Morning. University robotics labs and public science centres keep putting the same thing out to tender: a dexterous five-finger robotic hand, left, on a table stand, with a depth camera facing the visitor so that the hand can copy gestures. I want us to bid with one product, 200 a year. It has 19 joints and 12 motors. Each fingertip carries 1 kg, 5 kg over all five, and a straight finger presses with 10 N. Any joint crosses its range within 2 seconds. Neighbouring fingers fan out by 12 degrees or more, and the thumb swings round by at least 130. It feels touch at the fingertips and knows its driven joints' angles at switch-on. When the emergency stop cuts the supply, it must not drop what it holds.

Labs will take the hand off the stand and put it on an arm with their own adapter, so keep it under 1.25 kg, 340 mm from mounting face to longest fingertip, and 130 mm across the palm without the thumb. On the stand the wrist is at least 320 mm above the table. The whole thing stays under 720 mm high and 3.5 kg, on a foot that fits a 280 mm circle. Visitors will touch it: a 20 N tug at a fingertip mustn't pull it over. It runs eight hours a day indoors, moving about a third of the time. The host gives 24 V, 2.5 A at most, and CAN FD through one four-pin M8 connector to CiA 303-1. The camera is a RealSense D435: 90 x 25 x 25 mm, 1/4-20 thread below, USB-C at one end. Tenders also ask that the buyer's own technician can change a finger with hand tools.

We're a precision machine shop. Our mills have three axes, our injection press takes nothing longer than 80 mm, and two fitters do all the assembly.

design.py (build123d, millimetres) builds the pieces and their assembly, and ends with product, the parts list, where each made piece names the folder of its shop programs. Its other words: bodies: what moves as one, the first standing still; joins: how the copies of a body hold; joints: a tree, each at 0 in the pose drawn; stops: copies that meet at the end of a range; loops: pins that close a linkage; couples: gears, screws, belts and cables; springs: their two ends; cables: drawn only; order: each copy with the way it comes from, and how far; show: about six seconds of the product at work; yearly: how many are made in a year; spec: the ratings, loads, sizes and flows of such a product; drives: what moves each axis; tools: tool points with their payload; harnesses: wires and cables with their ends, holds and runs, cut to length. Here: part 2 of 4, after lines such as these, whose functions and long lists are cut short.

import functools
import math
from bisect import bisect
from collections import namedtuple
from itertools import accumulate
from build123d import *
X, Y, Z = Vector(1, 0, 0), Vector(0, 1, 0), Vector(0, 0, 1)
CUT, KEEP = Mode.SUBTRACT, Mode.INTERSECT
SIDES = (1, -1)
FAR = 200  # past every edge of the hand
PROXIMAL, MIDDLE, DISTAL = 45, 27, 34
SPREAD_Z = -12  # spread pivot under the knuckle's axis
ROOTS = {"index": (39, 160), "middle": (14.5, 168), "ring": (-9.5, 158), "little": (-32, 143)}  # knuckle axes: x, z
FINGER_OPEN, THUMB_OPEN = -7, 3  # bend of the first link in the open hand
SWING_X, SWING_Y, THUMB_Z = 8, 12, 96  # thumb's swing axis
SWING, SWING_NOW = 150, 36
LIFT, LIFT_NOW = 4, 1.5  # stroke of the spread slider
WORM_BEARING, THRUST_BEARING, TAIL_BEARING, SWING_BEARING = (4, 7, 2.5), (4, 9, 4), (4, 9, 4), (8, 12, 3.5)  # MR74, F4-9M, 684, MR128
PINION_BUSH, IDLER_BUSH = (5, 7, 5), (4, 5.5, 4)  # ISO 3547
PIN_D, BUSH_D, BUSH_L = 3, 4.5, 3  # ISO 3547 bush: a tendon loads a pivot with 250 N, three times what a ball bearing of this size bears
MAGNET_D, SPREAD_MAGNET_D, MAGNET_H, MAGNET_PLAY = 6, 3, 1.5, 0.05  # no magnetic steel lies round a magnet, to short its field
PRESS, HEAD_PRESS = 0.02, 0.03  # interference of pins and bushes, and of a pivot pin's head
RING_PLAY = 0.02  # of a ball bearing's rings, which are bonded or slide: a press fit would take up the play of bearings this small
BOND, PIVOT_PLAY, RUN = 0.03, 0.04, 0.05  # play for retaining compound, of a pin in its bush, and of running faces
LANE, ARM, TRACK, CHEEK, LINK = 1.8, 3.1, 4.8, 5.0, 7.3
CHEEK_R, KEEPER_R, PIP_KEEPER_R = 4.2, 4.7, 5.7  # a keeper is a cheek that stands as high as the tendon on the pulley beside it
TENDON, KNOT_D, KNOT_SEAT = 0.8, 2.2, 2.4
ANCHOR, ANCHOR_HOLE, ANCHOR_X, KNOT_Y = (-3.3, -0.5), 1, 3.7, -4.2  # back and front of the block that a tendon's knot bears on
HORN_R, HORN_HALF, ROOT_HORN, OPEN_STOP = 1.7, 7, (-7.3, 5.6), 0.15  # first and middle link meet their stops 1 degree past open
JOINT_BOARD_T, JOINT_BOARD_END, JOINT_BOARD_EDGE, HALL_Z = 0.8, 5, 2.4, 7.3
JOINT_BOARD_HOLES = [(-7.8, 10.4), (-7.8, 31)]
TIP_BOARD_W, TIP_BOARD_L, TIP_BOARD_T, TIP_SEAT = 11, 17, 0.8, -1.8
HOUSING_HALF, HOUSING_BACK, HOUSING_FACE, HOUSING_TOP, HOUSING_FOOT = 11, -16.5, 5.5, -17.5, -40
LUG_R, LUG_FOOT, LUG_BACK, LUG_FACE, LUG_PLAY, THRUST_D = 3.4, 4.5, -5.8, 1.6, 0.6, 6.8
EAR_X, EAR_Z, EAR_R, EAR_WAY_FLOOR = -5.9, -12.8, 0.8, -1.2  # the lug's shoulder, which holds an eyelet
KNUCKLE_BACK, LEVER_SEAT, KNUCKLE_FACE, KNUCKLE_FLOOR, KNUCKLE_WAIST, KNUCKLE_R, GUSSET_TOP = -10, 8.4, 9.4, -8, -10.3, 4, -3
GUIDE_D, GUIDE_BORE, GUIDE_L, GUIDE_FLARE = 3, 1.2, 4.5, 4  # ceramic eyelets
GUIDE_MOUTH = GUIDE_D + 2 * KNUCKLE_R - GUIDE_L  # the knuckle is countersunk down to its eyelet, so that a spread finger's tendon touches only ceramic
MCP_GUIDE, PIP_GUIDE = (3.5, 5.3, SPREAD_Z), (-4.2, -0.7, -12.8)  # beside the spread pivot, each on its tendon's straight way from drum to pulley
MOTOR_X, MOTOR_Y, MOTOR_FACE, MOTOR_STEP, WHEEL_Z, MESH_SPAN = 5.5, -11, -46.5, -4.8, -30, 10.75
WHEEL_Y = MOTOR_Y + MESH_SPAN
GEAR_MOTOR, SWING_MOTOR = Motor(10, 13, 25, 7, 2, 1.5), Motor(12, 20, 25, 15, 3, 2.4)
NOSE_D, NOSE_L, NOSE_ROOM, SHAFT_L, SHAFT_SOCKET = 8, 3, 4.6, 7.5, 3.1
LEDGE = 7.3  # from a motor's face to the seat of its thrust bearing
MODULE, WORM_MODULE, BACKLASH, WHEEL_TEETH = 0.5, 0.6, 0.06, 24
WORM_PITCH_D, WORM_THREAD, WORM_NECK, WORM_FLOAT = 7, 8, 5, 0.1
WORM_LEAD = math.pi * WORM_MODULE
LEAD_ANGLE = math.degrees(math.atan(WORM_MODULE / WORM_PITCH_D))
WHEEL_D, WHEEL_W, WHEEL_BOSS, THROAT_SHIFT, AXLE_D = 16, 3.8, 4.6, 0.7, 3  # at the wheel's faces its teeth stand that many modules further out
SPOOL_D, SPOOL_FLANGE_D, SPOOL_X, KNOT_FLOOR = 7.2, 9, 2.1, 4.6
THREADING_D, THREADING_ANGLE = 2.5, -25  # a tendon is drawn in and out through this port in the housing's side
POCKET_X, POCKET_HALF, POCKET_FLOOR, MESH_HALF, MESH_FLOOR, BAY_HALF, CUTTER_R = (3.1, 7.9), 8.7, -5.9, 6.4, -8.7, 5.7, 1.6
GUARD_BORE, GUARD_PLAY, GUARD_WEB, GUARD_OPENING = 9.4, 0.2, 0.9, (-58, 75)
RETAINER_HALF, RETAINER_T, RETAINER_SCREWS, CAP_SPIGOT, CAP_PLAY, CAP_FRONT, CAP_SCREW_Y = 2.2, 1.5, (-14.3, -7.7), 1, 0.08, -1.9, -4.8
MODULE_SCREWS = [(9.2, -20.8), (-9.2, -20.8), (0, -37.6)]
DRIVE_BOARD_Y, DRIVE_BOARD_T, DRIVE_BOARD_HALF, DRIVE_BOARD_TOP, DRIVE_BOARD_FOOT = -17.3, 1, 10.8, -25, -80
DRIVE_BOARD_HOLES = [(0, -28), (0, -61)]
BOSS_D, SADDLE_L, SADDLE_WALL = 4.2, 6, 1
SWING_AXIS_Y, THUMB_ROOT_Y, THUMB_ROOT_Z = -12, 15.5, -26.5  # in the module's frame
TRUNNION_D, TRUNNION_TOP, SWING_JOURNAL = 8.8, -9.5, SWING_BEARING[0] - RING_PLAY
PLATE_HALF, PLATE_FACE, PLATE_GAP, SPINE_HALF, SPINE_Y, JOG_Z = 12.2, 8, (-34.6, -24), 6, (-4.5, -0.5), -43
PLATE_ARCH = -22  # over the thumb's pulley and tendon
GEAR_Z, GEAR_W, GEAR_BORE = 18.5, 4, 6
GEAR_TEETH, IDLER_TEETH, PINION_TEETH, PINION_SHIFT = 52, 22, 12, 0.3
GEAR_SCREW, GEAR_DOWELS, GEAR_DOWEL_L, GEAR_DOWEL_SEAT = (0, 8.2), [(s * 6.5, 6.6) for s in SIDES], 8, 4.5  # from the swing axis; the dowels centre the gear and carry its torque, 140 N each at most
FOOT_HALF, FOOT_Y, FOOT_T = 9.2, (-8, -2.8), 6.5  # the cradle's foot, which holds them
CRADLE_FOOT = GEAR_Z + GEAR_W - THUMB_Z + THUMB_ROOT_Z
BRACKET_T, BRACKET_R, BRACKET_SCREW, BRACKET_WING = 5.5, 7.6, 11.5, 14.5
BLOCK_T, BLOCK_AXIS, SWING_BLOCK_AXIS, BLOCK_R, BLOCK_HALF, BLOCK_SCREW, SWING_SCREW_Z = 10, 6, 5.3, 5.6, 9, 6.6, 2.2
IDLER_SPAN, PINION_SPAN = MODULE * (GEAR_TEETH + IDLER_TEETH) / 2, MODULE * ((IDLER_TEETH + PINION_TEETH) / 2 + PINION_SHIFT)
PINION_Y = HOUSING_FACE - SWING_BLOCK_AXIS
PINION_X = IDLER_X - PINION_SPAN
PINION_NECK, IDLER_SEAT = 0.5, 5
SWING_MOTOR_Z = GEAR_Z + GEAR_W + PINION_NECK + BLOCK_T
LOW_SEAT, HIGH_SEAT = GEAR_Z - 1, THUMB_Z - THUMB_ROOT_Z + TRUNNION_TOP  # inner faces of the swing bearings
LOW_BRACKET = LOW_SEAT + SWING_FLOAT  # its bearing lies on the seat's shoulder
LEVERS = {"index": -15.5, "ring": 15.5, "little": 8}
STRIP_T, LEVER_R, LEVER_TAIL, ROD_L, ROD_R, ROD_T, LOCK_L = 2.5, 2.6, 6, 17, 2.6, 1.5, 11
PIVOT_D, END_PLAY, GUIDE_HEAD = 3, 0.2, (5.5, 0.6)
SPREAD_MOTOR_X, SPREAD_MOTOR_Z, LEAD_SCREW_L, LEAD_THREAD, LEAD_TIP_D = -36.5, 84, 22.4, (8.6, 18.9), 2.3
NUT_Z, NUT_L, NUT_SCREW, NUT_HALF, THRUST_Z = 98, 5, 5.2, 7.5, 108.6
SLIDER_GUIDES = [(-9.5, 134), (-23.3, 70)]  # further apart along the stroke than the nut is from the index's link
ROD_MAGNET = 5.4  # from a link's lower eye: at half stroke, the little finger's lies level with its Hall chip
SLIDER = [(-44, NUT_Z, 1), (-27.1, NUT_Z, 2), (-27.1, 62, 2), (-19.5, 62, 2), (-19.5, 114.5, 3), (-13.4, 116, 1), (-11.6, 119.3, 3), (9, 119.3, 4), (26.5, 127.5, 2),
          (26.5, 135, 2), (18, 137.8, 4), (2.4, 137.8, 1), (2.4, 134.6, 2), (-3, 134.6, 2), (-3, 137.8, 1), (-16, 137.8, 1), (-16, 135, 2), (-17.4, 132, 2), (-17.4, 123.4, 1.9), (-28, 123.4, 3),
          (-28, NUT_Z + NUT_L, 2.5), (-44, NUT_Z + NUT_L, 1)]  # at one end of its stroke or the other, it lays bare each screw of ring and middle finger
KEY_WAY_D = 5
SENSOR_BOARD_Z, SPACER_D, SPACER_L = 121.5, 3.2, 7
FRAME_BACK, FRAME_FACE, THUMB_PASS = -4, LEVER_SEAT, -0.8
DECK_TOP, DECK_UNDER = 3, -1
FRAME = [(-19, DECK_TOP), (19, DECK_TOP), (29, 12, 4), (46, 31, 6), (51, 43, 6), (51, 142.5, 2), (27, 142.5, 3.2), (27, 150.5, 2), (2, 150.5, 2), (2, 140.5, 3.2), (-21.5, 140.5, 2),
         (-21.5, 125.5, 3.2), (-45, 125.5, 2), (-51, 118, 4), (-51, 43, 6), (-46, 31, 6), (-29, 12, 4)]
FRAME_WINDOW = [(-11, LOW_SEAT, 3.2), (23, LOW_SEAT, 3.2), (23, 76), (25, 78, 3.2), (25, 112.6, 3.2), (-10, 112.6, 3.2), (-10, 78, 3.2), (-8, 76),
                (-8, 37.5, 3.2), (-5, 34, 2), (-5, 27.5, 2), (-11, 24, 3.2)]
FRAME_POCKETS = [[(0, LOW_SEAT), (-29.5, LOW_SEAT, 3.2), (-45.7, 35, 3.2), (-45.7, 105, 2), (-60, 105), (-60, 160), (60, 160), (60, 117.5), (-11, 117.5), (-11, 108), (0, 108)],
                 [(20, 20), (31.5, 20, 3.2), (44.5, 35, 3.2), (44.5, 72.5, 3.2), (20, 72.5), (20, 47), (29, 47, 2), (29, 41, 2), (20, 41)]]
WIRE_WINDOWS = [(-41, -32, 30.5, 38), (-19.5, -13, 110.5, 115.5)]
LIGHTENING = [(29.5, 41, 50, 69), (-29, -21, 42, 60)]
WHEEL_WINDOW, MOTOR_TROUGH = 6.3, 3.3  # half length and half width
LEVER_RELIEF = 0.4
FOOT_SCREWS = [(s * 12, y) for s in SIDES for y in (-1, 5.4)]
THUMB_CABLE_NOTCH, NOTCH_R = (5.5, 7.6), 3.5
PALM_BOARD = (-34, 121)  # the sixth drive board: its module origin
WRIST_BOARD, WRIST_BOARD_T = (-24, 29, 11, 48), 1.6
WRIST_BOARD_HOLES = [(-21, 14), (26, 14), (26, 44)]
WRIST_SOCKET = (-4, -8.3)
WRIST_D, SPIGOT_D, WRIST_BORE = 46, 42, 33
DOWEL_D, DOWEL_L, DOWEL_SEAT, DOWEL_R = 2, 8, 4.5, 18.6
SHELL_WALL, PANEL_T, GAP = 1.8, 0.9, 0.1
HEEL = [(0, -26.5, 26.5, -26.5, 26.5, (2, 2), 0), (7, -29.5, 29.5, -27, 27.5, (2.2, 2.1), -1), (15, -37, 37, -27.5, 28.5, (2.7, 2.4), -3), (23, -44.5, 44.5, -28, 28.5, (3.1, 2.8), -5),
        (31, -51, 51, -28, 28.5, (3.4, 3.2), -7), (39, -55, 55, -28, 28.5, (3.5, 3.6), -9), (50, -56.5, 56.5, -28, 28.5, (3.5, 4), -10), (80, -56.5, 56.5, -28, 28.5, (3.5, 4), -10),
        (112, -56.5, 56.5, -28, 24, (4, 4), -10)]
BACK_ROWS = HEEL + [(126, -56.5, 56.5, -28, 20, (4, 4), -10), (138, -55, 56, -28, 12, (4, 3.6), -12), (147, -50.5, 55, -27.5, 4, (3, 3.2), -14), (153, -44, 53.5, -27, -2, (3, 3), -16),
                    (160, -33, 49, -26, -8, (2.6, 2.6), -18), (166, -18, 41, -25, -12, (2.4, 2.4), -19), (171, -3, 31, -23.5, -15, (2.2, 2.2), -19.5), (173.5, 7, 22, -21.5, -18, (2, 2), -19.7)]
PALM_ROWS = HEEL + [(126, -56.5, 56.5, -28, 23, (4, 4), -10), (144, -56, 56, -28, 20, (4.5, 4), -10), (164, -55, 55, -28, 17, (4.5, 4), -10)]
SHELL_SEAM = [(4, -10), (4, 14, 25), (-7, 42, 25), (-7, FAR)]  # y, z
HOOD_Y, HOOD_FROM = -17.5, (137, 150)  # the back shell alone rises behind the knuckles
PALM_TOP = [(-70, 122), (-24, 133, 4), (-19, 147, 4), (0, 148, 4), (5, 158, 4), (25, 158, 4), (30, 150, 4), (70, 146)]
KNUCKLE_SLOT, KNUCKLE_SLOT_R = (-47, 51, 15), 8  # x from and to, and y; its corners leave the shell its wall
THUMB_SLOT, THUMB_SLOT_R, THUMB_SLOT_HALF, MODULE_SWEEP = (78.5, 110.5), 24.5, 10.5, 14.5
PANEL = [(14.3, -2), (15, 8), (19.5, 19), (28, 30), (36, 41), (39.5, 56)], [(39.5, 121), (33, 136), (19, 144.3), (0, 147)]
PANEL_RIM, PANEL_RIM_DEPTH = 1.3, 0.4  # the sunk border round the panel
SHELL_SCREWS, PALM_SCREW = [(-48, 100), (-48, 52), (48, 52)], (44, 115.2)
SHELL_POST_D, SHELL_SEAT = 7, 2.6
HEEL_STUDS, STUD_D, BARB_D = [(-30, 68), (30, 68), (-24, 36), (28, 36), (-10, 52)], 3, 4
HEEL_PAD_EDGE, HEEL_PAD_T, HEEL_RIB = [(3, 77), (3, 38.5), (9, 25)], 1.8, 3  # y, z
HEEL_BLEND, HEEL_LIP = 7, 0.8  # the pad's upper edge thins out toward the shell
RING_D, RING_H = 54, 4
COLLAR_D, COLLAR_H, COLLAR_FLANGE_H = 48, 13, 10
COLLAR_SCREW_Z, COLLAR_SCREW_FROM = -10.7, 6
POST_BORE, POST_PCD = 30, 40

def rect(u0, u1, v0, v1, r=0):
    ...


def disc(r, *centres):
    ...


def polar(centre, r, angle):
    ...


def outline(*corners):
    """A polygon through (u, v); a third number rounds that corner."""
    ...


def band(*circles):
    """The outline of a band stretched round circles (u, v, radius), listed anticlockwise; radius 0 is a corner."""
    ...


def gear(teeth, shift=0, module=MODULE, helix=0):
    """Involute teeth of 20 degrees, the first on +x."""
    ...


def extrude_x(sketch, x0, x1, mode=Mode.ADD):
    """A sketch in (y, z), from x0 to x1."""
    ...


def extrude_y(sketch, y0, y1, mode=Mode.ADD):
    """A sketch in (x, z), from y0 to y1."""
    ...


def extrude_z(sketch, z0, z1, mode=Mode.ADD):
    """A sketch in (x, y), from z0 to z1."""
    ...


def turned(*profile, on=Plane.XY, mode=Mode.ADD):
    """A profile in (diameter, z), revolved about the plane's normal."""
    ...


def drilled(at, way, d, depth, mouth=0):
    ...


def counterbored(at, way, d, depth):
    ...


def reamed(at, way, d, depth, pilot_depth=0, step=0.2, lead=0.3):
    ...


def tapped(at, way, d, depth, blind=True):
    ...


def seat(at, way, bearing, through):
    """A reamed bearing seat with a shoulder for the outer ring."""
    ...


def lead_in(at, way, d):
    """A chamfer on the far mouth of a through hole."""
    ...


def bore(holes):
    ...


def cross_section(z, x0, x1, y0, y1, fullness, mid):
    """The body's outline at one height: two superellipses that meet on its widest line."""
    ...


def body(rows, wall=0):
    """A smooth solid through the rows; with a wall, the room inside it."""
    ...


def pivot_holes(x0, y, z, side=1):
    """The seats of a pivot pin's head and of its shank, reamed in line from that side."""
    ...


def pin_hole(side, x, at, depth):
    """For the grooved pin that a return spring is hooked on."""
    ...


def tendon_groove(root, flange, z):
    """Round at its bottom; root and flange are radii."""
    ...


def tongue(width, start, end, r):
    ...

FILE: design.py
def make_tip_board():
    with BuildPart() as p:
        extrude_z(tongue(TIP_BOARD_W, 0.3, 0.3 + TIP_BOARD_L, 2), 0, TIP_BOARD_T)
    return p.part


def make_joint_board():
    """Its x and y are the first link's y and z."""
    near, far = JOINT_BOARD_END, PROXIMAL - JOINT_BOARD_END
    with BuildPart() as p:
        extrude_z(outline((JOINT_BOARD_EDGE, near, 0.6), (JOINT_BOARD_EDGE, far, 0.6), (-7, far, 0.6), (-9.9, far - 6, 1), (-9.9, near + 3.9, 1), (-0.3, near, 0.6)), 0, JOINT_BOARD_T)
        extrude_z(disc(0.9, *JOINT_BOARD_HOLES), 0, JOINT_BOARD_T, CUT)
    return p.part


# ---- Knuckle and drive module
def root_spring_pin(bend):
    """Where the knuckle's spring is hooked, in the frame of a knuckle whose open finger has that bend."""
    return polar((0, 0), math.hypot(*ROOT_HORN), math.degrees(math.atan2(ROOT_HORN[1], ROOT_HORN[0])) - bend)


KNUCKLE_HORN = root_spring_pin(FINGER_OPEN)
SPREAD_PIN_L = 14
KNUCKLE_HOLES = [*pivot_holes(-LINK, 0, 0), pin_hole(1, LINK, KNUCKLE_HORN, 2 * LINK),
                 reamed((0, KNUCKLE_BACK, SPREAD_Z), Y, PIN_D - PRESS, SPREAD_PIN_L + 0.3, SPREAD_PIN_L + 0.9, step=0.2 - PRESS),
                 tapped((0, LEVER_SEAT, SPREAD_Z), -Y, 2, LEVER_SEAT - KNUCKLE_BACK - SPREAD_PIN_L - 0.9, blind=False),
                 counterbored((*MCP_GUIDE[:2], SPREAD_Z - KNUCKLE_R), Z, GUIDE_D, KNUCKLE_R + GUIDE_L / 2)._replace(mouth=GUIDE_MOUTH),
                 drilled((*MCP_GUIDE[:2], SPREAD_Z - KNUCKLE_R), Z, GUIDE_D - 0.3, KNUCKLE_FLOOR - SPREAD_Z + KNUCKLE_R)]


def make_knuckle():
    right = [(CHEEK_R, SPREAD_Z - 0.4, 2), (LINK, KNUCKLE_WAIST, 0), (LINK, KNUCKLE_FLOOR, 0)]
    with BuildPart() as p:
        extrude_y(band(*right, *[(-x, z, r) for x, z, r in right[::-1]], (0, SPREAD_Z, KNUCKLE_R)), KNUCKLE_BACK, KNUCKLE_FACE)
        extrude_x(rect(LUG_BACK - LUG_PLAY, LUG_FACE + LUG_PLAY, -FAR, 0), -FAR, FAR, CUT)  # the housing's lug
        for side in SIDES:
            extrude_x(band((0, 0, CHEEK_R), (*KNUCKLE_HORN, HORN_R), (KNUCKLE_BACK, KNUCKLE_FLOOR, 0), (CHEEK_R, KNUCKLE_FLOOR, 0)), side * CHEEK, side * LINK)
            extrude_x(disc(KEEPER_R), side * CHEEK, side * LINK)
            extrude_x(outline((CHEEK_R, KNUCKLE_FLOOR), (KNUCKLE_FACE, KNUCKLE_FLOOR), (CHEEK_R, GUSSET_TOP)), side * CHEEK, side * LINK)
            extrude_x(rect(-FAR, -CHEEK, KNUCKLE_FLOOR, FAR, CUTTER_R), side * HORN_HALF, side * LINK, CUT)  # the cover's shoulder passes here
        extrude_z(rect(-FAR, FAR, LEVER_SEAT, FAR), -FAR, SPREAD_Z + LEVER_R, CUT)  # the shoulder that clocks the lever
        bore(KNUCKLE_HOLES)
    return p.part


THRUST_T = LUG_PLAY - RUN
SPREAD_BUSH = [(0, -BUSH_L), (BUSH_D - 0.3, -BUSH_L), (BUSH_D + PRESS, 0.3 - BUSH_L), (BUSH_D + PRESS, 0), (THRUST_D, 0), (THRUST_D, THRUST_T), (0, THRUST_T)]
SPREAD_BUSH_HOLE = reamed((0, 0, -BUSH_L), Z, PIN_D + RUN, BUSH_L + THRUST_T, step=0.25, lead=0.15)


def make_spread_bush():
    """Its flange takes the tendons' pull toward the back of the hand."""
    with BuildPart() as p:
        turned(*SPREAD_BUSH)
        bore([SPREAD_BUSH_HOLE])
    return p.part


def motor_length(motor):
    return motor.head + motor.can + motor.tail


def motor_thread(x, y, z):
    """For the nose of a gear motor whose face is at z."""
    return tapped((x, y, z), Z, NOSE_D, NOSE_L + 0.8)._replace(pilot_depth=NOSE_ROOM - 0.2)


def spindle_seats(x, y, z, top):
    """Over that motor: the bore that a thrust bearing slides down to its ledge, and in line with it the seat of the floating bearing."""
    return [counterbored((x, y, top), -Z, THRUST_BEARING[1], top - z - LEDGE)._replace(mouth=THRUST_BEARING[1] + 0.4),
            reamed((x, y, z + LEDGE), -Z, WORM_BEARING[1], LEDGE - NOSE_ROOM + 0.2, lead=0)]


# A worm, from its motor's end: floating bearing, thrust bearing, thread, tail bearing. The tendon's pull always thrusts it toward the motor.
SHOULDER = LEDGE + THRUST_BEARING[2] - NOSE_ROOM
WORM_MIDDLE = WHEEL_Z - MOTOR_FACE - NOSE_ROOM
TAIL_SHOULDER = 2 * WORM_MIDDLE - SHOULDER
WORM_L = TAIL_SHOULDER + TAIL_BEARING[2]
RETAINER_SEAT = MOTOR_FACE + NOSE_ROOM + WORM_L + WORM_FLOAT
CAP_SEAT = RETAINER_SEAT + CAP_SPIGOT
HOUSING_HOLES = [*[motor_thread(s * MOTOR_X, MOTOR_Y, MOTOR_FACE) for s in SIDES],
                 reamed((HOUSING_HALF, WHEEL_Y, WHEEL_Z), -X, AXLE_D - PRESS, 2 * HOUSING_HALF, step=0.2 - PRESS),
                 drilled((HOUSING_HALF, *polar((WHEEL_Y, WHEEL_Z), SPOOL_D / 2, THREADING_ANGLE)), -X, THREADING_D, 2 * HOUSING_HALF),
                 *[tapped((x, HOUSING_FACE, z), -Y, 2, 6.2) for x, z in MODULE_SCREWS], tapped((0, DRIVE_BOARD_Y, DRIVE_BOARD_HOLES[0][1]), Y, 1.6, 3.6)]
FINGER_HOUSING_HOLES = [*HOUSING_HOLES, reamed((0, LUG_FACE, SPREAD_Z), -Y, BUSH_D, LUG_FACE - LUG_BACK, lead=0.2), lead_in((0, LUG_BACK, SPREAD_Z), Y, BUSH_D),
                        *[tapped((0, y, RETAINER_SEAT), -Z, 1.6, 3.2) for y in RETAINER_SCREWS]]
EYELET_SEAT = counterbored((*PIP_GUIDE[:2], SPREAD_Z + LUG_R), -Z, GUIDE_D, SPREAD_Z + LUG_R - PIP_GUIDE[2] + GUIDE_L / 2)
THUMB_HOUSING_HOLES = [*HOUSING_HOLES, tapped((0, CAP_SCREW_Y, CAP_SEAT), -Z, 2, CAP_SEAT - WHEEL_Z - BAY_HALF, blind=False)]


def worm_bores(top):
    return [h for s in SIDES for h in spindle_seats(s * MOTOR_X, MOTOR_Y, MOTOR_FACE, top)]


def gear_case(top, front):
    """Behind `front` it is cut down to `top`, where the worms go in."""
    extrude_z(rect(-HOUSING_HALF, HOUSING_HALF, HOUSING_BACK, HOUSING_FACE), HOUSING_FOOT, HOUSING_TOP)
    extrude_z(rect(-HOUSING_HALF, HOUSING_HALF, HOUSING_BACK, MOTOR_STEP), MOTOR_FACE, HOUSING_FOOT)
    extrude_z(rect(-FAR, FAR, -FAR, front), top, HOUSING_TOP, CUT)
    extrude_y(disc(BOSS_D / 2, DRIVE_BOARD_HOLES[0]), DRIVE_BOARD_Y, HOUSING_BACK)
    for side in SIDES:
        for half, floor in ((POCKET_HALF, POCKET_FLOOR), (MESH_HALF, MESH_FLOOR)):
            extrude_y(rect(*(side * x for x in POCKET_X), WHEEL_Z - half, WHEEL_Z + half, CUTTER_R), floor, HOUSING_FACE, CUT)
    extrude_y(rect(-MOTOR_X, MOTOR_X, WHEEL_Z - BAY_HALF, WHEEL_Z + BAY_HALF), POCKET_FLOOR, HOUSING_FACE, CUT)  # the drums and their guard
    extrude_y(rect(-MOTOR_X, MOTOR_X, WHEEL_Z, HOUSING_TOP), LUG_FACE, HOUSING_FACE, CUT)  # the tendons' way out
    bore(worm_bores(top))


def make_finger_housing():
    with BuildPart() as p:
        gear_case(RETAINER_SEAT, LUG_BACK)
        extrude_y(band((0, SPREAD_Z, LUG_R), (EAR_X, EAR_Z, EAR_R), (EAR_X - EAR_R, HOUSING_TOP, 0), (LUG_FOOT, HOUSING_TOP, 0)), LUG_BACK, LUG_FACE)
        extrude_y(band((-SPOOL_X, WHEEL_Z, CUTTER_R), (PIP_GUIDE[0], PIP_GUIDE[2] - GUIDE_L / 2 - 1, CUTTER_R)), EAR_WAY_FLOOR, LUG_FACE, CUT)  # the middle joint's tendon runs up it to its eyelet
        bore([*FINGER_HOUSING_HOLES, EYELET_SEAT])
    return p.part


def make_thumb_housing():
    with BuildPart() as p:
        gear_case(CAP_SEAT, CAP_FRONT)
        bore(THUMB_HOUSING_HOLES)
    return p.part


RETAINER_HOLES = [drilled((0, y, RETAINER_T), -Z, 1.8, RETAINER_T) for y in RETAINER_SCREWS]


def make_worm_retainer():
    """Its edges lie over the outer rings of both tail bearings."""
    with BuildPart() as p:
        extrude_z(rect(-RETAINER_HALF, RETAINER_HALF, RETAINER_SCREWS[0] - 1.7, RETAINER_SCREWS[1] + 1.7, 1), 0, RETAINER_T)
        bore(RETAINER_HOLES)
    return p.part


TRUNNION_END = TRUNNION_TOP + BRACKET_T  # it holds its magnet above the bearing's steel rings
CAP_HOLES = [counterbored((0, SWING_AXIS_Y, TRUNNION_END), -Z, MAGNET_D + MAGNET_PLAY, MAGNET_H), drilled((0, CAP_SCREW_Y, HOUSING_TOP), -Z, 2.2, HOUSING_TOP - CAP_SEAT, mouth=4.5),
             *[counterbored((s * MOTOR_X, MOTOR_Y, RETAINER_SEAT), Z, 7, 0.5) for s in SIDES]]


def make_thumb_cap():
    """It carries the trunnion that the thumb swings on. Its two spigots locate it, and shut the worms in."""
    d = SWING_JOURNAL
    with BuildPart() as p:
        extrude_z(rect(-HOUSING_HALF, HOUSING_HALF, HOUSING_BACK, CAP_FRONT - 0.2, 1), CAP_SEAT, HOUSING_TOP)
        extrude_z(disc((TAIL_BEARING[1] - CAP_PLAY) / 2, *[(s * MOTOR_X, MOTOR_Y) for s in SIDES]), RETAINER_SEAT, CAP_SEAT)
        turned((0, HOUSING_TOP), (TRUNNION_D, HOUSING_TOP), (TRUNNION_D, TRUNNION_TOP), (d, TRUNNION_TOP), (d, TRUNNION_END - 0.3), (d - 0.6, TRUNNION_END), (0, TRUNNION_END), on=Plane((0, SWING_AXIS_Y, 0)))
        bore(CAP_HOLES)
    return p.part


WORM_TIP, WORM_ROOT = WORM_PITCH_D + 2 * WORM_MODULE, WORM_PITCH_D - 2.4 * WORM_MODULE
WORM_FROM, WORM_TO = WORM_MIDDLE - WORM_THREAD / 2, WORM_MIDDLE + WORM_THREAD / 2
JOURNAL_D = WORM_BEARING[0] - RING_PLAY
JOURNAL = [(0, 0), (WORM_BEARING[0] - 0.4, 0), (JOURNAL_D, 0.3), (JOURNAL_D, SHOULDER), (WORM_NECK, SHOULDER)]  # the end that takes a motor's shaft
WORM = [*JOURNAL, (WORM_NECK, WORM_FROM), (WORM_TIP, WORM_FROM), (WORM_TIP, WORM_TO), (WORM_NECK, WORM_TO), (WORM_NECK, TAIL_SHOULDER), (JOURNAL_D, TAIL_SHOULDER),
        *[(d, WORM_L - z) for d, z in JOURNAL[2::-1]]]
WORM_GROOVE = WORM_LEAD / 2 - (WORM_PITCH_D - WORM_ROOT) * math.tan(math.radians(20))  # width at the root


def shaft_hole(motor):
    return drilled((0, 0, 0), Z, motor.flats, SHAFT_SOCKET + 0.8, mouth=motor.shaft + 0.4)


def shaft_socket(motor):
    """Broached to the two flats of a motor's shaft, which slides in it."""
    bore([shaft_hole(motor)])
    extrude_z(disc(motor.shaft / 2) & rect(-FAR, FAR, -motor.flats / 2, motor.flats / 2), 0, SHAFT_SOCKET, CUT)


def make_worm():
    rise = 2.4 * WORM_MODULE
    wide = WORM_GROOVE / 2 + rise * math.tan(math.radians(20))
    groove = Plane.XZ * outline((WORM_ROOT / 2, -WORM_GROOVE / 2), (WORM_ROOT / 2 + rise, -wide), (WORM_ROOT / 2 + rise, wide), (WORM_ROOT / 2, WORM_GROOVE / 2))
    with BuildPart() as p:
        turned(*WORM)
        one_turn = sweep(groove, Edge.make_helix(WORM_LEAD, WORM_LEAD, WORM_PITCH_D / 2), is_frenet=True, mode=Mode.PRIVATE)
        for k in range(-3, 3):
            add(Pos(0, 0, WORM_MIDDLE + k * WORM_LEAD) * one_turn, mode=CUT)
        shaft_socket(GEAR_MOTOR)
    return p.part


WHEEL_FROM, WHEEL_TO, WHEEL_END = MOTOR_X - WHEEL_W / 2, MOTOR_X + WHEEL_W / 2, POCKET_X[1] - RUN
WHEEL_HOLES = [reamed((0, 0, RUN), Z, AXLE_D + RUN, WHEEL_END - RUN, step=0.25),
               *[counterbored((SPOOL_D / 2, 0, WHEEL_TO), -Z, d, WHEEL_TO - floor) for d, floor in ((KNOT_SEAT, KNOT_FLOOR), (ANCHOR_HOLE, SPOOL_X - TENDON / 2))]]


def throat_shift(z):
    return THROAT_SHIFT * (2 * (z - MOTOR_X) / WHEEL_W) ** 2


def make_drum_wheel():
    """Throated worm wheel and tendon drum in one; its z is counted from the middle of the housing. The tendon lies less than a turn round its groove, and passes through the wheel to its knot, which is sunk in the outer face."""
    twist = math.degrees(math.tan(math.radians(LEAD_ANGLE)) / (WORM_MODULE * WHEEL_TEETH / 2))
    with BuildPart() as p:
        loft([Pos(0, 0, z) * Rot(0, 0, twist * (z - MOTOR_X)) * gear(WHEEL_TEETH, throat_shift(z), WORM_MODULE, LEAD_ANGLE) for z in (WHEEL_FROM, MOTOR_X, WHEEL_TO)])
        extrude_z(disc(WHEEL_D / 2), 0, FAR, KEEP)
        extrude_z(disc(WHEEL_BOSS / 2), WHEEL_TO, WHEEL_END)
        extrude_z(disc(SPOOL_FLANGE_D / 2), RUN, WHEEL_FROM)
        tendon_groove(SPOOL_D / 2, SPOOL_FLANGE_D / 2, SPOOL_X)
        bore(WHEEL_HOLES)
    return p.part


def make_drum_guard():
    """It runs closer round both drums than a tendon is thick, so that a slack one stays in its groove. A new one is picked out of the groove at the opening."""
    half, wide = BAY_HALF - GUARD_PLAY, WHEEL_FROM - 2 * GUARD_PLAY
    with BuildPart() as p:
        extrude_x(rect(-half, half, -half, half, 0.8) - disc(GUARD_BORE / 2), -wide, wide)
        for side in SIDES:
            extrude_x(outline((0, 0), *[polar((0, 0), FAR, angle) for angle in GUARD_OPENING]), side * GUARD_WEB, side * wide, CUT)
    return p.part


def make_motor_saddle():
    r = GEAR_MOTOR.d / 2 + SADDLE_WALL
    with BuildPart() as p:
        extrude_z(band((MOTOR_X, MOTOR_Y, r), (-MOTOR_X, MOTOR_Y, r)), -SADDLE_L / 2, SADDLE_L / 2)
        extrude_z(rect(-MOTOR_X + 1, MOTOR_X - 1, DRIVE_BOARD_Y, MOTOR_Y), -SADDLE_L / 2, SADDLE_L / 2)
        bore([*[drilled((s * MOTOR_X, MOTOR_Y, SADDLE_L / 2), -Z, GEAR_MOTOR.d + GAP, SADDLE_L) for s in SIDES], drilled((0, DRIVE_BOARD_Y, 0), Y, 1.1, 3.6)])
    return p.part


def make_drive_board():
    """Its x and y are the module's x and z."""
    with BuildPart() as p:
        extrude_z(rect(-DRIVE_BOARD_HALF, DRIVE_BOARD_HALF, DRIVE_BOARD_FOOT, DRIVE_BOARD_TOP, 0.6), 0, DRIVE_BOARD_T)
        extrude_z(disc(0.9, *DRIVE_BOARD_HOLES), 0, DRIVE_BOARD_T, CUT)
    return p.part


# ---- Thumb swing
THUMB_HORN = (THUMB_ROOT_Y + root_spring_pin(THUMB_OPEN)[1], THUMB_ROOT_Z + root_spring_pin(THUMB_OPEN)[0])
CRADLE_RELIEF = drilled((PLATE_HALF, HOUSING_FACE - 0.6, HOUSING_FOOT + 0.4), -X, 2.2, PLATE_HALF + 8.5)  # for the housing's edge
CRADLE_HOLES = [CRADLE_RELIEF, *pivot_holes(-LINK, THUMB_ROOT_Y, THUMB_ROOT_Z, -1), pin_hole(1, LINK, THUMB_HORN, 2 * LINK),
                *[drilled((x, PLATE_FACE, z), -Y, 2.2, PLATE_FACE - HOUSING_FACE, mouth=4.5) for x, z in MODULE_SCREWS],
                tapped((GEAR_SCREW[0], SWING_AXIS_Y + GEAR_SCREW[1], CRADLE_FOOT), Z, 3, 4.8),
                *[reamed((x, SWING_AXIS_Y + y, CRADLE_FOOT), Z, PIN_D - PRESS, GEAR_DOWEL_SEAT, GEAR_DOWEL_SEAT + 0.5, step=0.2 - PRESS, lead=0.15) for x, y in GEAR_DOWELS]]


def make_thumb_cradle():
    """The thumb's knuckle, whose cheeks bridge the worm wheels, and the spine that stands the module on the swing gear."""
    back, front = SPINE_Y
    under, instep = HOUSING_FOOT - 0.2, CRADLE_FOOT + FOOT_T
    with BuildPart() as p:
        extrude_y(outline((-SPINE_HALF, JOG_Z), (SPINE_HALF, JOG_Z), (LINK + 1.7, PLATE_GAP[0]), (-LINK - 1.7, PLATE_GAP[0])), HOUSING_FACE, PLATE_FACE)
        extrude_y(rect(-PLATE_HALF, PLATE_HALF, PLATE_GAP[1], HOUSING_TOP, 2) - rect(-CHEEK, CHEEK, PLATE_GAP[0], PLATE_ARCH, CUTTER_R), HOUSING_FACE, PLATE_FACE)
        extrude_x(outline((PLATE_FACE, under), (back, under), (back, instep + 2.5), (FOOT_Y[0], instep), (FOOT_Y[0], CRADLE_FOOT), (front, CRADLE_FOOT), (front, JOG_Z, CUTTER_R), (PLATE_FACE, JOG_Z)), -SPINE_HALF, SPINE_HALF)
        extrude_x(rect(*FOOT_Y, CRADLE_FOOT, instep), -FOOT_HALF, FOOT_HALF)
        for side in SIDES:
            extrude_x(band((THUMB_ROOT_Y, THUMB_ROOT_Z, CHEEK_R), (PLATE_FACE, THUMB_ROOT_Z + CHEEK_R, 0), (PLATE_FACE, PLATE_GAP[0] - 4, 0), (*THUMB_HORN, HORN_R)), side * CHEEK, side * LINK)
            extrude_x(disc(KEEPER_R, (THUMB_ROOT_Y, THUMB_ROOT_Z)), side * CHEEK, side * LINK)
            extrude_x(rect(PLATE_FACE, FAR, -FAR, THUMB_ROOT_Z - CHEEK), side * HORN_HALF, side * LINK, CUT)
        extrude_x(disc(WHEEL_D / 2 + 0.4, (WHEEL_Y, WHEEL_Z)), -FAR, FAR, CUT)
        bore(CRADLE_HOLES)
    return p.part


GEAR_HUB = [(0, -4.5), (SWING_BEARING[0] - 0.4, -4.5), (SWING_JOURNAL, -4.2), (SWING_JOURNAL, -1), (TRUNNION_D, -1), (TRUNNION_D, 0), (0, 0)]
GEAR_HOLES = [drilled((0, 0, -4.5), Z, GEAR_BORE, GEAR_W + 4.5, mouth=GEAR_BORE + 0.6), drilled((*GEAR_SCREW, 0), Z, 3.4, GEAR_W, mouth=6.74)]
DOWEL_HOLES = [drilled((*at, 0), Z, PIN_D, GEAR_W) for at in GEAR_DOWELS]  # ground to H7


def make_swing_gear():
    with BuildPart() as p:
        turned(*GEAR_HUB)
        extrude_z(gear(GEAR_TEETH), 0, GEAR_W)
        bore([*GEAR_HOLES, *DOWEL_HOLES])
    return p.part


IDLER_HOLE = reamed((0, 0, 0), Z, IDLER_BUSH[1], GEAR_W, lead=0.2)


def make_swing_idler():
    with BuildPart() as p:
        extrude_z(gear(IDLER_TEETH), 0, GEAR_W)
        bore([IDLER_HOLE])
    return p.part


IDLER_PIN_D, IDLER_PIN_L = IDLER_BUSH[0] - BOND, IDLER_SEAT + PINION_NECK + GEAR_W + 0.1
IDLER_PIN = [(0, 0), (IDLER_PIN_D - 0.4, 0), (IDLER_PIN_D, 0.4), (IDLER_PIN_D, IDLER_PIN_L), (7, IDLER_PIN_L), (7, IDLER_PIN_L + 0.7), (0, IDLER_PIN_L + 0.7)]


def make_idler_pin():
    with BuildPart() as p:
        turned(*IDLER_PIN)
    return p.part


PINION_FROM, PINION_JOURNAL = BLOCK_T + PINION_NECK - NOSE_ROOM, PINION_BUSH[0] - BOND
PINION_SHANK = [(0, 0), (PINION_BUSH[0] - 0.5, 0), (PINION_JOURNAL, 0.3), (PINION_JOURNAL, PINION_FROM), (0, PINION_FROM)]


def make_swing_pinion():
    with BuildPart() as p:
        turned(*PINION_SHANK)
        extrude_z(gear(PINION_TEETH, PINION_SHIFT), PINION_FROM, PINION_FROM + GEAR_W)
        shaft_socket(SWING_MOTOR)
    return p.part


BRACKET_HOLES = [seat((0, 0, 0), Z, SWING_BEARING, BRACKET_T), *[drilled((s * BRACKET_SCREW, 0, BRACKET_T / 2), -Y, 2.6, SWING_Y - FRAME_FACE) for s in SIDES]]


def make_swing_bracket():
    with BuildPart() as p:
        extrude_z(disc(BRACKET_R), 0, BRACKET_T)
        extrude_z(rect(-BRACKET_WING, BRACKET_WING, FRAME_FACE - SWING_Y, 0), 0, BRACKET_T)
        fillet([e for e in p.edges().filter_by(Axis.Z) if 6 < abs(e.center().X) < BRACKET_R + 0.1], 1.55)
        bore(BRACKET_HOLES)
    return p.part


SWING_BLOCK_HOLES = [motor_thread(0, 0, 0), reamed((0, 0, BLOCK_T), -Z, PINION_BUSH[1], BLOCK_T - NOSE_ROOM + 0.2, lead=0.2),
                     reamed((PINION_SPAN, 0, BLOCK_T), -Z, IDLER_PIN_D - PRESS, IDLER_SEAT, IDLER_SEAT + 0.6, step=0.15),
                     *[tapped((s * BLOCK_SCREW, -SWING_BLOCK_AXIS, SWING_SCREW_Z), Y, 2, 3.8) for s in SIDES]]


def make_swing_block():
    """Holds the swing motor, its pinion's bush and the idler's pin."""
    with BuildPart() as p:
        extrude_z(band((-BLOCK_HALF, -SWING_BLOCK_AXIS, 0), (BLOCK_HALF, -SWING_BLOCK_AXIS, 0), (PINION_SPAN, 0, 3.6), (0, 0, BLOCK_R), (-BLOCK_HALF, 1, 0)), 0, BLOCK_T)
        bore(SWING_BLOCK_HOLES)
    return p.part


# ---- Spread
SPREAD_BLOCK_HOLES = [motor_thread(0, 0, 0), *[tapped((s * BLOCK_SCREW, -BLOCK_AXIS, BLOCK_T / 2), Y, 2, 3.8) for s in SIDES]]
SPREAD_BLOCK_SEATS = spindle_seats(0, 0, 0, BLOCK_T)


def make_spread_block():
    """Holds the spread motor, and the bearing that takes the lead screw's thrust when the fingers spread."""
    with BuildPart() as p:
        extrude_z(band((-BLOCK_HALF, -BLOCK_AXIS, 0), (BLOCK_HALF, -BLOCK_AXIS, 0), (BLOCK_HALF, 0, 0), (0, 0, BLOCK_R), (-BLOCK_HALF, 0, 0)), 0, BLOCK_T)
        bore([*SPREAD_BLOCK_HOLES, *SPREAD_BLOCK_SEATS])
    return p.part

LEAD_SCREW = [*JOURNAL, (WORM_NECK, SHOULDER + 1), (3, SHOULDER + 1), (3, LEAD_THREAD[1]), (LEAD_TIP_D - RUN, LEAD_THREAD[1] + 0.5), (LEAD_TIP_D - RUN, LEAD_SCREW_L - 0.1),
              (LEAD_TIP_D - 0.25, LEAD_SCREW_L), (0, LEAD_SCREW_L)]


def make_lead_screw():
    with BuildPart() as p:
        turned(*LEAD_SCREW)
        shaft_socket(GEAR_MOTOR)
    return p.part


NUT_BASE, NUT_FLANGE, THRUST_FLANGE = STRIP_T - BLOCK_AXIS, 2.7, 2.3


def foot_holes(base, flange):
    return [drilled((s * NUT_SCREW, base + flange, NUT_L / 2), -Y, 2.2, flange) for s in SIDES]


NUT_HOLES = [tapped((0, 0, NUT_L), -Z, 3, NUT_L, blind=False), *foot_holes(NUT_BASE, NUT_FLANGE)]
THRUST_HOLES = [counterbored((0, 0, 0), Z, LEAD_TIP_D, SPREAD_MOTOR_Z + NOSE_ROOM + LEAD_SCREW_L - THRUST_Z + PIVOT_PLAY), *foot_holes(-BLOCK_AXIS, THRUST_FLANGE)]


def footed_block(base, flange, holes):
    right = [(NUT_HALF, base, 0), (NUT_HALF, base + flange, 0), (2.2, base + flange, 1.05), (2.6, 2.6, 1.5)]
    with BuildPart() as p:
        extrude_z(outline(*right, *[(-x, y, r) for x, y, r in right[::-1]]), 0, NUT_L)
        bore(holes)
    return p.part


def make_lead_nut():
    return footed_block(NUT_BASE, NUT_FLANGE, NUT_HOLES)


def make_thrust_block():
    """Bears the lead screw's tip, and its thrust when the fingers close up; it is pushed against the tip before its screws are tightened."""
    return footed_block(-BLOCK_AXIS, THRUST_FLANGE, THRUST_HOLES)


def strip_tap(at):
    return tapped((*at, STRIP_T), -Z, 2, STRIP_T, blind=False)


def strip_hole(at, d=2.2):
    return drilled((*at, STRIP_T), -Z, d, STRIP_T)


SLIDER_PINS = {name: (ROOTS[name][0] + arm, ROOTS[name][1] + SPREAD_Z - ROD_L) for name, arm in LEVERS.items()}
NUT_SCREWS = [(SPREAD_MOTOR_X + s * NUT_SCREW, NUT_Z + NUT_L / 2) for s in SIDES]
THRUST_SCREWS = [(x, THRUST_Z + NUT_L / 2) for x, _ in NUT_SCREWS]
SENSOR_BOARD_X = SWING_X - (PROXIMAL - HALL_Z)  # one Hall chip lies over the swing axis, the other before the little finger's link
SENSOR_BOARD_HOLES = [(SENSOR_BOARD_X + z, SENSOR_BOARD_Z - y) for y, z in JOINT_BOARD_HOLES]
SLIDER_HOLES = [strip_tap(at) for at in [*SLIDER_PINS.values(), *NUT_SCREWS]]


def make_spread_slider():
    hidden = tuple(map(sum, zip(ROOTS["middle"], MODULE_SCREWS[2])))
    with BuildPart() as p:
        extrude_z(outline(*SLIDER), 0, STRIP_T)
        for r, posts in ((PIVOT_D / 2 + PIVOT_PLAY / 2, SLIDER_GUIDES), (SPACER_D / 2 + 0.3, SENSOR_BOARD_HOLES)):  # the guide slots' ends stop the stroke
            for x, z in posts:
                extrude_z(band((x, z, r), (x, z - LIFT, r)), 0, STRIP_T, CUT)
        extrude_z(disc(KEY_WAY_D / 2, hidden), 0, STRIP_T, CUT)
        bore(SLIDER_HOLES)
    return p.part


BUSH_BORE = 2.05
LINK_BUSH = [(BUSH_BORE, 0), (PIVOT_D - PIVOT_PLAY, 0), (PIVOT_D - PIVOT_PLAY, ROD_T + END_PLAY), (BUSH_BORE, ROD_T + END_PLAY)]
GUIDE_BUSH_L = STRIP_T + END_PLAY + GUIDE_HEAD[1]
GUIDE_BUSH = [*LINK_BUSH[:2], (PIVOT_D - PIVOT_PLAY, STRIP_T + END_PLAY), (GUIDE_HEAD[0], STRIP_T + END_PLAY), (GUIDE_HEAD[0], GUIDE_BUSH_L), (BUSH_BORE, GUIDE_BUSH_L)]


def make_link_bush():
    """Its screw clamps it solid, and the link turns on it."""
    with BuildPart() as p:
        turned(*LINK_BUSH)
    return p.part


def make_guide_bush():
    with BuildPart() as p:
        turned(*GUIDE_BUSH)
    return p.part


def lever_holes(arm):
    return [strip_hole((0, 0)), strip_tap((arm, 0))]


def lever(arm):
    with BuildPart() as p:
        extrude_z(band((arm, 0, LEVER_R), (-LEVER_TAIL, LEVER_R - 1, 1), (-LEVER_TAIL, 1 - LEVER_R, 1)), 0, STRIP_T)
        bore(lever_holes(arm))
    return p.part


def make_long_lever():
    return lever(LEVERS["ring"])


def make_short_lever():
    return lever(LEVERS["little"])


LOCK_HOLES = [strip_hole((0, 0)), strip_hole((0, -LOCK_L))]


def make_lock_plate():
    """Takes the lever's place on the middle finger, which doesn't spread."""
    right = [(LEVER_R, -LOCK_L - LEVER_R, 2), (LEVER_R, -LEVER_R, 1), (LEVER_TAIL, 0, 1), (LEVER_TAIL, LEVER_R, 1)]
    with BuildPart() as p:
        extrude_z(outline(*right, *[(-x, z, r) for x, z, r in right[::-1]]), 0, STRIP_T)
        bore(LOCK_HOLES)
    return p.part


ROD_HOLES = [*[reamed((x, 0, ROD_T), -Z, PIVOT_D, ROD_T, lead=0) for x in (0, ROD_L)], drilled((ROD_MAGNET, 0, ROD_T), -Z, SPREAD_MAGNET_D + MAGNET_PLAY, ROD_T)]


def make_spread_link():
    with BuildPart() as p:
        extrude_z(band((0, 0, ROD_R), (ROD_L, 0, ROD_R)), 0, ROD_T)
        bore(ROD_HOLES)
    return p.part


# ---- Frame and wrist
FRAME_WEB = FRAME_FACE - HOUSING_FACE
PALM_BOARD_HOLES = [(PALM_BOARD[0] + x, PALM_BOARD[1] + z) for x, z in DRIVE_BOARD_HOLES]
PALM_BOARD_Y = HOUSING_FACE - 1
BRACKET_SCREWS = [(SWING_X + s * BRACKET_SCREW, z) for z in (LOW_BRACKET - BRACKET_T / 2, HIGH_SEAT + BRACKET_T / 2) for s in SIDES]
SWING_BLOCK_SCREWS = [(PINION_X + s * BLOCK_SCREW, SWING_MOTOR_Z - SWING_SCREW_Z) for s in SIDES]
SPREAD_BLOCK_SCREWS = [(SPREAD_MOTOR_X + s * BLOCK_SCREW, SPREAD_MOTOR_Z + BLOCK_T / 2) for s in SIDES]
LOCK_SCREW = (ROOTS["middle"][0], ROOTS["middle"][1] + SPREAD_Z - LOCK_L)
TROUGH = (PINION_X - MOTOR_TROUGH, PINION_X + MOTOR_TROUGH, SWING_MOTOR_Z - 1, SWING_MOTOR_Z + motor_length(SWING_MOTOR) + 1)  # the swing motor lies in it
TROUGH_FLOOR = PINION_Y + SWING_MOTOR.d / 2 + 0.2
SUNK = LEVER_RELIEF  # the modules' screws lie this far under the slider
FRAME_HOLES = [*[drilled((x + u, FRAME_FACE, z + v), -Y, 2.2, FRAME_WEB, mouth=4.5 + 2 * SUNK) for x, z in ROOTS.values() for u, v in MODULE_SCREWS],
               *[tapped((x, FRAME_FACE, z), -Y, 2, FRAME_WEB, blind=False) for x, z in [*SLIDER_GUIDES, *THRUST_SCREWS, LOCK_SCREW]],
               *[tapped((x, FRAME_FACE, z), -Y, 1.6, FRAME_WEB, blind=False) for x, z in SENSOR_BOARD_HOLES],
               *[tapped((x, FRAME_FACE, z), -Y, 2.5, 6.2) for x, z in [*BRACKET_SCREWS, PALM_SCREW]],
               *[drilled((x, FRAME_FACE, z), -Y, 2.2, FRAME_WEB, mouth=4.5) for x, z in SWING_BLOCK_SCREWS],
               *[drilled((x, HOUSING_FACE, z), Y, 2.2, FRAME_WEB, mouth=4.5) for x, z in SPREAD_BLOCK_SCREWS],
               *[drilled((x, FRAME_FACE, z), -Y, 2.7, FRAME_FACE - FRAME_BACK) for x, z in SHELL_SCREWS],
               *[tapped((x, PALM_BOARD_Y, z), Y, 1.6, FRAME_FACE - PALM_BOARD_Y, blind=False) for x, z in PALM_BOARD_HOLES],
               *[tapped((x, FRAME_BACK, z), Y, 1.6, 4.2) for x, z in WRIST_BOARD_HOLES],
               *[tapped((x, y, DECK_TOP), Z, 3, 7) for x, y in FOOT_SCREWS]]


def make_palm_frame():
    with BuildPart() as p:
        extrude_y(outline(*FRAME), FRAME_BACK, FRAME_FACE)
        for pocket in FRAME_POCKETS:
            extrude_y(outline(*pocket), FRAME_BACK, HOUSING_FACE, CUT)
        extrude_y(disc(BOSS_D / 2, *PALM_BOARD_HOLES), PALM_BOARD_Y, HOUSING_FACE)
        extrude_y(outline(*FRAME_WINDOW), FRAME_BACK, FRAME_FACE, CUT)  # the thumb's module turns in it
        extrude_y(rect(SWING_X, FAR, 76, 112.6), THUMB_PASS, FRAME_FACE, CUT)  # the thumb lies here when it is swung out
        for z0, z1 in ((LOW_SEAT - BRACKET_T - 1.5, LOW_SEAT + 5), (HIGH_SEAT - 5, HIGH_SEAT + BRACKET_T + 1.5)):
            extrude_y(rect(SWING_X - 8.4, SWING_X + 8.4, z0, z1, CUTTER_R), SWING_Y - BRACKET_R - 0.4, FRAME_FACE, CUT)
        for x0, x1, z0 in ((-FAR, LOCK_SCREW[0] - 3.5, 142), (LOCK_SCREW[0] + 3.5, FAR, 143), (-FAR, -20.6, 127)):  # under the levers
            extrude_y(rect(x0, x1, z0, FAR, CUTTER_R), FRAME_FACE - LEVER_RELIEF, FRAME_FACE, CUT)
        extrude_y(band((*THUMB_CABLE_NOTCH, NOTCH_R), (THUMB_CABLE_NOTCH[0], -FAR, NOTCH_R)), FRAME_BACK, FRAME_FACE, CUT)  # the thumb's lead passes here with its plug
        for x, z in ROOTS.values():  # the worm wheels stand into these windows, and are greased through them
            for side in SIDES:
                extrude_y(rect(*(x + side * u for u in POCKET_X), z + WHEEL_Z - WHEEL_WINDOW, z + WHEEL_Z + WHEEL_WINDOW, CUTTER_R), HOUSING_FACE, FRAME_FACE, CUT)
        extrude_y(rect(*TROUGH, CUTTER_R), HOUSING_FACE, TROUGH_FLOOR, CUT)
        for window in WIRE_WINDOWS:
            extrude_y(rect(*window, 2), HOUSING_FACE, FRAME_FACE, CUT)
        for window in LIGHTENING:
            extrude_y(rect(*window, 3.2), HOUSING_FACE, FRAME_FACE, CUT)
        bore(FRAME_HOLES)
    return p.part


def make_wrist_board():
    """Its x and y are the hand's x and z."""
    with BuildPart() as p:
        extrude_z(rect(*WRIST_BOARD, 2.5), 0, WRIST_BOARD_T)
        extrude_z(disc(0.9, *WRIST_BOARD_HOLES), 0, WRIST_BOARD_T, CUT)
    return p.part


RADIALS = [Vector(*polar((0, 0), 1, COLLAR_SCREW_FROM + 45 * k)) for k in range(8)]
COLLAR_TOP = -RING_H
COLLAR_FLOOR, COLLAR_FOOT = COLLAR_TOP - COLLAR_H, COLLAR_TOP - COLLAR_H - COLLAR_FLANGE_H
SPIGOT_END = COLLAR_FLOOR + 0.5
DOWEL = polar((0, 0), DOWEL_R, COLLAR_SCREW_FROM + 67.5)  # between two screws; the wrist seats one way only
WRIST_OUTSIDE = [(SPIGOT_D - 1.2, SPIGOT_END), (SPIGOT_D - 0.06, SPIGOT_END + 0.6), (SPIGOT_D - 0.06, COLLAR_TOP), (WRIST_D - 0.1, COLLAR_TOP), (WRIST_D - 0.1, DECK_TOP - 0.5), (WRIST_D - 1.1, DECK_TOP)]
WRIST_HOLES = [*[drilled((x, y, DECK_TOP), -Z, 3.4, DECK_TOP - DECK_UNDER) for x, y in FOOT_SCREWS], tapped((*WRIST_SOCKET, DECK_TOP), -Z, 8, DECK_TOP - DECK_UNDER, blind=False),
               *[tapped(tuple(r * SPIGOT_D / 2 + Z * COLLAR_SCREW_Z), -r, 4, 5.5, blind=False) for r in RADIALS], drilled((*DOWEL, SPIGOT_END), Z, DOWEL_D + 0.2, DOWEL_L - DOWEL_SEAT, mouth=DOWEL_D + 0.8)._replace(kind="flat")]


def make_wrist_base():
    with BuildPart() as p:
        turned((0, DECK_UNDER), (WRIST_BORE, DECK_UNDER), (WRIST_BORE, SPIGOT_END), *WRIST_OUTSIDE, (0, DECK_TOP))
        bore(WRIST_HOLES)
    return p.part


RING = [(WRIST_D, 0), (RING_D - 0.8, 0), (RING_D, 0.4), (RING_D, RING_H - 0.4), (RING_D - 0.8, RING_H), (WRIST_D, RING_H)]


def make_red_ring():
    with BuildPart() as p:
        turned(*RING)
    return p.part


POST_SCREWS = [polar((0, 0), POST_PCD / 2, 45 + 90 * k) for k in range(4)]
COLLAR_OUTSIDE = [(COLLAR_D - 0.8, COLLAR_TOP), (COLLAR_D, COLLAR_TOP - 0.4), (COLLAR_D, COLLAR_FLOOR), (RING_D - 1.6, COLLAR_FLOOR), (RING_D, COLLAR_FLOOR - 0.8), (RING_D, COLLAR_FOOT)]
COLLAR_INSIDE = [(SPIGOT_D + 1.2, COLLAR_TOP), (SPIGOT_D, COLLAR_TOP - 0.6), (SPIGOT_D, COLLAR_FLOOR), (POST_BORE, COLLAR_FLOOR), (POST_BORE, COLLAR_FOOT)]
COLLAR_HOLES = [*[drilled(tuple(r * COLLAR_D / 2 + Z * COLLAR_SCREW_Z), -r, 4.3, 4) for r in RADIALS], *[tapped((x, y, COLLAR_FOOT), Z, 4, 6.1) for x, y in POST_SCREWS],
                reamed((*DOWEL, COLLAR_FLOOR), -Z, DOWEL_D - PRESS, DOWEL_SEAT, DOWEL_SEAT + 0.7, step=0.2 - PRESS, lead=0)]


def make_wrist_collar():
    with BuildPart() as p:
        turned(*COLLAR_OUTSIDE, *COLLAR_INSIDE[::-1])
        bore(COLLAR_HOLES)
    return p.part


# ---- Shells
def beyond_seam(way, gap=0):
    """All that lies on the palm's side (1) or the back's side (-1) of the seam between the shells."""
    return outline(*[(y + way * gap, *rest) for y, *rest in SHELL_SEAM], (way * FAR, FAR), (way * FAR, SHELL_SEAM[0][1]))


def panel_outline(grow=0):
    foot, arch = ([(x + grow * (x > 0), z + grow * (z > 130)) for x, z in part] for part in PANEL)
    with BuildSketch(mode=Mode.PRIVATE) as s:
        with BuildLine():
            Spline(*foot, tangents=((0, 1), (0, 1)), tangent_scalars=(1, 1))
            Line(foot[-1], arch[0])
            Spline(*arch, tangents=((0, 1), (-1, 0)), tangent_scalars=(1, 1))
            mirror(about=Plane.YZ)
            Line((-foot[0][0], foot[0][1]), foot[0])
        make_face()
    return s.sketch


def clipped(rows, sketch, y0, y1):
    """Posts, as far as they lie inside a shell's skin."""
    with BuildPart() as p:
        extrude_y(sketch, y0, y1)
        add(body(rows, SHELL_WALL - 0.5), mode=KEEP)
    return p.part


def panel_recess(grow, depth):
    with BuildPart() as p:
        extrude_y(panel_outline(grow), -FAR, -12)
        add(body(BACK_ROWS[:-1], depth), mode=CUT)
    return p.part


def make_back_shell():
    with BuildPart() as palm_side:  # but for a tab that fills the thumb's slot and locates the palm shell
        extrude_x(beyond_seam(1), -FAR, FAR)
        extrude_x(rect(-20, THUMB_PASS, THUMB_SLOT[0] + 2 * GAP, THUMB_SLOT[1] - 2 * GAP, 1.5), 0, FAR, CUT)
    with BuildPart() as p:
        add(body(BACK_ROWS))
        add(body(BACK_ROWS[:-1], SHELL_WALL), mode=CUT)
        add(panel_recess(3 * GAP, PANEL_T), mode=CUT)
        add(panel_recess(PANEL_RIM, PANEL_RIM_DEPTH), mode=CUT)
        add(palm_side.part, mode=CUT)
        extrude_y(outline((-60, HOOD_FROM[0]), (60, HOOD_FROM[1]), (60, FAR), (-60, FAR)), HOOD_Y, FAR, CUT)
        add(clipped(BACK_ROWS[:-1], disc(SHELL_POST_D / 2, *SHELL_SCREWS), -FAR, FRAME_BACK))
        bore([h for x, z in SHELL_SCREWS for h in (drilled((x, FRAME_BACK, z), -Y, 3.5, 4.5), drilled((x, FRAME_BACK, z), -Y, 2.8, 7))])  # for heat-set inserts
    return p.part


def make_back_panel():
    with BuildPart() as p:
        extrude_y(panel_outline(), -FAR, -12)
        add(body(BACK_ROWS), mode=KEEP)
        add(body(BACK_ROWS[:-1], PANEL_T - 0.05), mode=CUT)
    return p.part


def thumb_sweep(grow):
    """The room that the thumb passes through, seen along its swing axis."""
    axis, half = (SWING_X, SWING_Y), THUMB_SLOT_HALF + grow
    first, last = polar(axis, half, -90), polar(axis, half, SWING + 90)
    with BuildSketch(mode=Mode.PRIVATE) as s:
        add(outline(first, polar(first, 90, 0), polar(axis, FAR, SWING / 2), polar(last, 90, SWING), last))
        add(disc(THUMB_SLOT_R + grow, axis))
    return s.sketch


def make_palm_shell():
    low, high = THUMB_SLOT
    top = lambda less: outline(*[(x, z - less, *r) for x, z, *r in PALM_TOP], (70, -5), (-70, -5))
    with BuildPart() as lining:  # floor, roof and walls of the thumb's slot, which stop short of the frame
        extrude_z(thumb_sweep(SHELL_WALL), low - SHELL_WALL, high + SHELL_WALL)
        extrude_z(outline((-FAR, FRAME_FACE + 0.6), (26, FRAME_FACE + 0.6), (26, THUMB_PASS + 0.3), (FAR, THUMB_PASS + 0.3), (FAR, -FAR), (-FAR, -FAR)), 0, FAR, CUT)
        extrude_z(band((SWING_X, SWING_Y, MODULE_SWEEP), (SWING_X, -FAR, MODULE_SWEEP)), 0, THUMB_Z, CUT)
        extrude_z(band((SWING_X, SWING_Y, TRUNNION_D / 2 + 0.6), (SWING_X, -FAR, TRUNNION_D / 2 + 0.6)), THUMB_Z, FAR, CUT)
    with BuildPart() as room:
        add(body(PALM_ROWS, SHELL_WALL))
        extrude_y(top(SHELL_WALL + 1.2), -FAR, FAR, KEEP)
        add(lining.part, mode=CUT)
        extrude_y(disc(SHELL_POST_D / 2, *SHELL_SCREWS, PALM_SCREW), FRAME_FACE, FAR, CUT)
    with BuildPart() as p:
        add(body(PALM_ROWS))
        extrude_y(top(0), -FAR, FAR, KEEP)
        add(room.part, mode=CUT)
        extrude_x(beyond_seam(1, GAP), -FAR, FAR, KEEP)
        extrude_z(thumb_sweep(0), low, high, CUT)
        extrude_z(rect(SWING_X, FAR, -FAR, SWING_Y), low, high, CUT)  # open to the seam, so that the shell passes over the thumb
        extrude_z(rect(*KNUCKLE_SLOT[:2], -FAR, KNUCKLE_SLOT[2], KNUCKLE_SLOT_R), 123, FAR, CUT)
        for x, z in [*SHELL_SCREWS, PALM_SCREW]:
            bore([drilled((x, FRAME_FACE, z), Y, 2.8, SHELL_SEAT), counterbored((x, FRAME_FACE + SHELL_SEAT, z), Y, 5, 30)])
        extrude_y(disc(STUD_D / 2, *HEEL_STUDS), 0, FAR, CUT)
    return p.part


def heel_pad_outside():
    low, high = HEEL_PAD_EDGE[-1][1], HEEL_PAD_EDGE[0][1]
    with BuildPart() as grooves:
        for z in range(low + HEEL_RIB, high - 1, HEEL_RIB):
            extrude_z(rect(-FAR, FAR, 0, FAR), z - 0.5, z + 0.5)
        add(body(PALM_ROWS, 0.8 - HEEL_PAD_T), mode=CUT)
    _, x0, x1, y0, y1, *form = HEEL[-2]
    with BuildPart() as blend:
        extrude_z(rect(-FAR, FAR, 0, FAR), high - HEEL_BLEND, high + GAP)
        add(Solid.make_loft([cross_section(z, x0 - t, x1 + t, y0 - t, y1 + t, *form) for z, t in ((high - HEEL_BLEND, HEEL_PAD_T + 2 * GAP), (high + GAP, HEEL_LIP))]), mode=CUT)
    with BuildPart() as p:
        extrude_x(outline((FAR, low), (FAR, high), *HEEL_PAD_EDGE), -FAR, FAR)
        add(body(PALM_ROWS, -HEEL_PAD_T), mode=KEEP)
        add(grooves.part, mode=CUT)
        add(blend.part, mode=CUT)
        extrude_y(disc(3, *SHELL_SCREWS[1:]), 0, FAR, CUT)
    return p.part
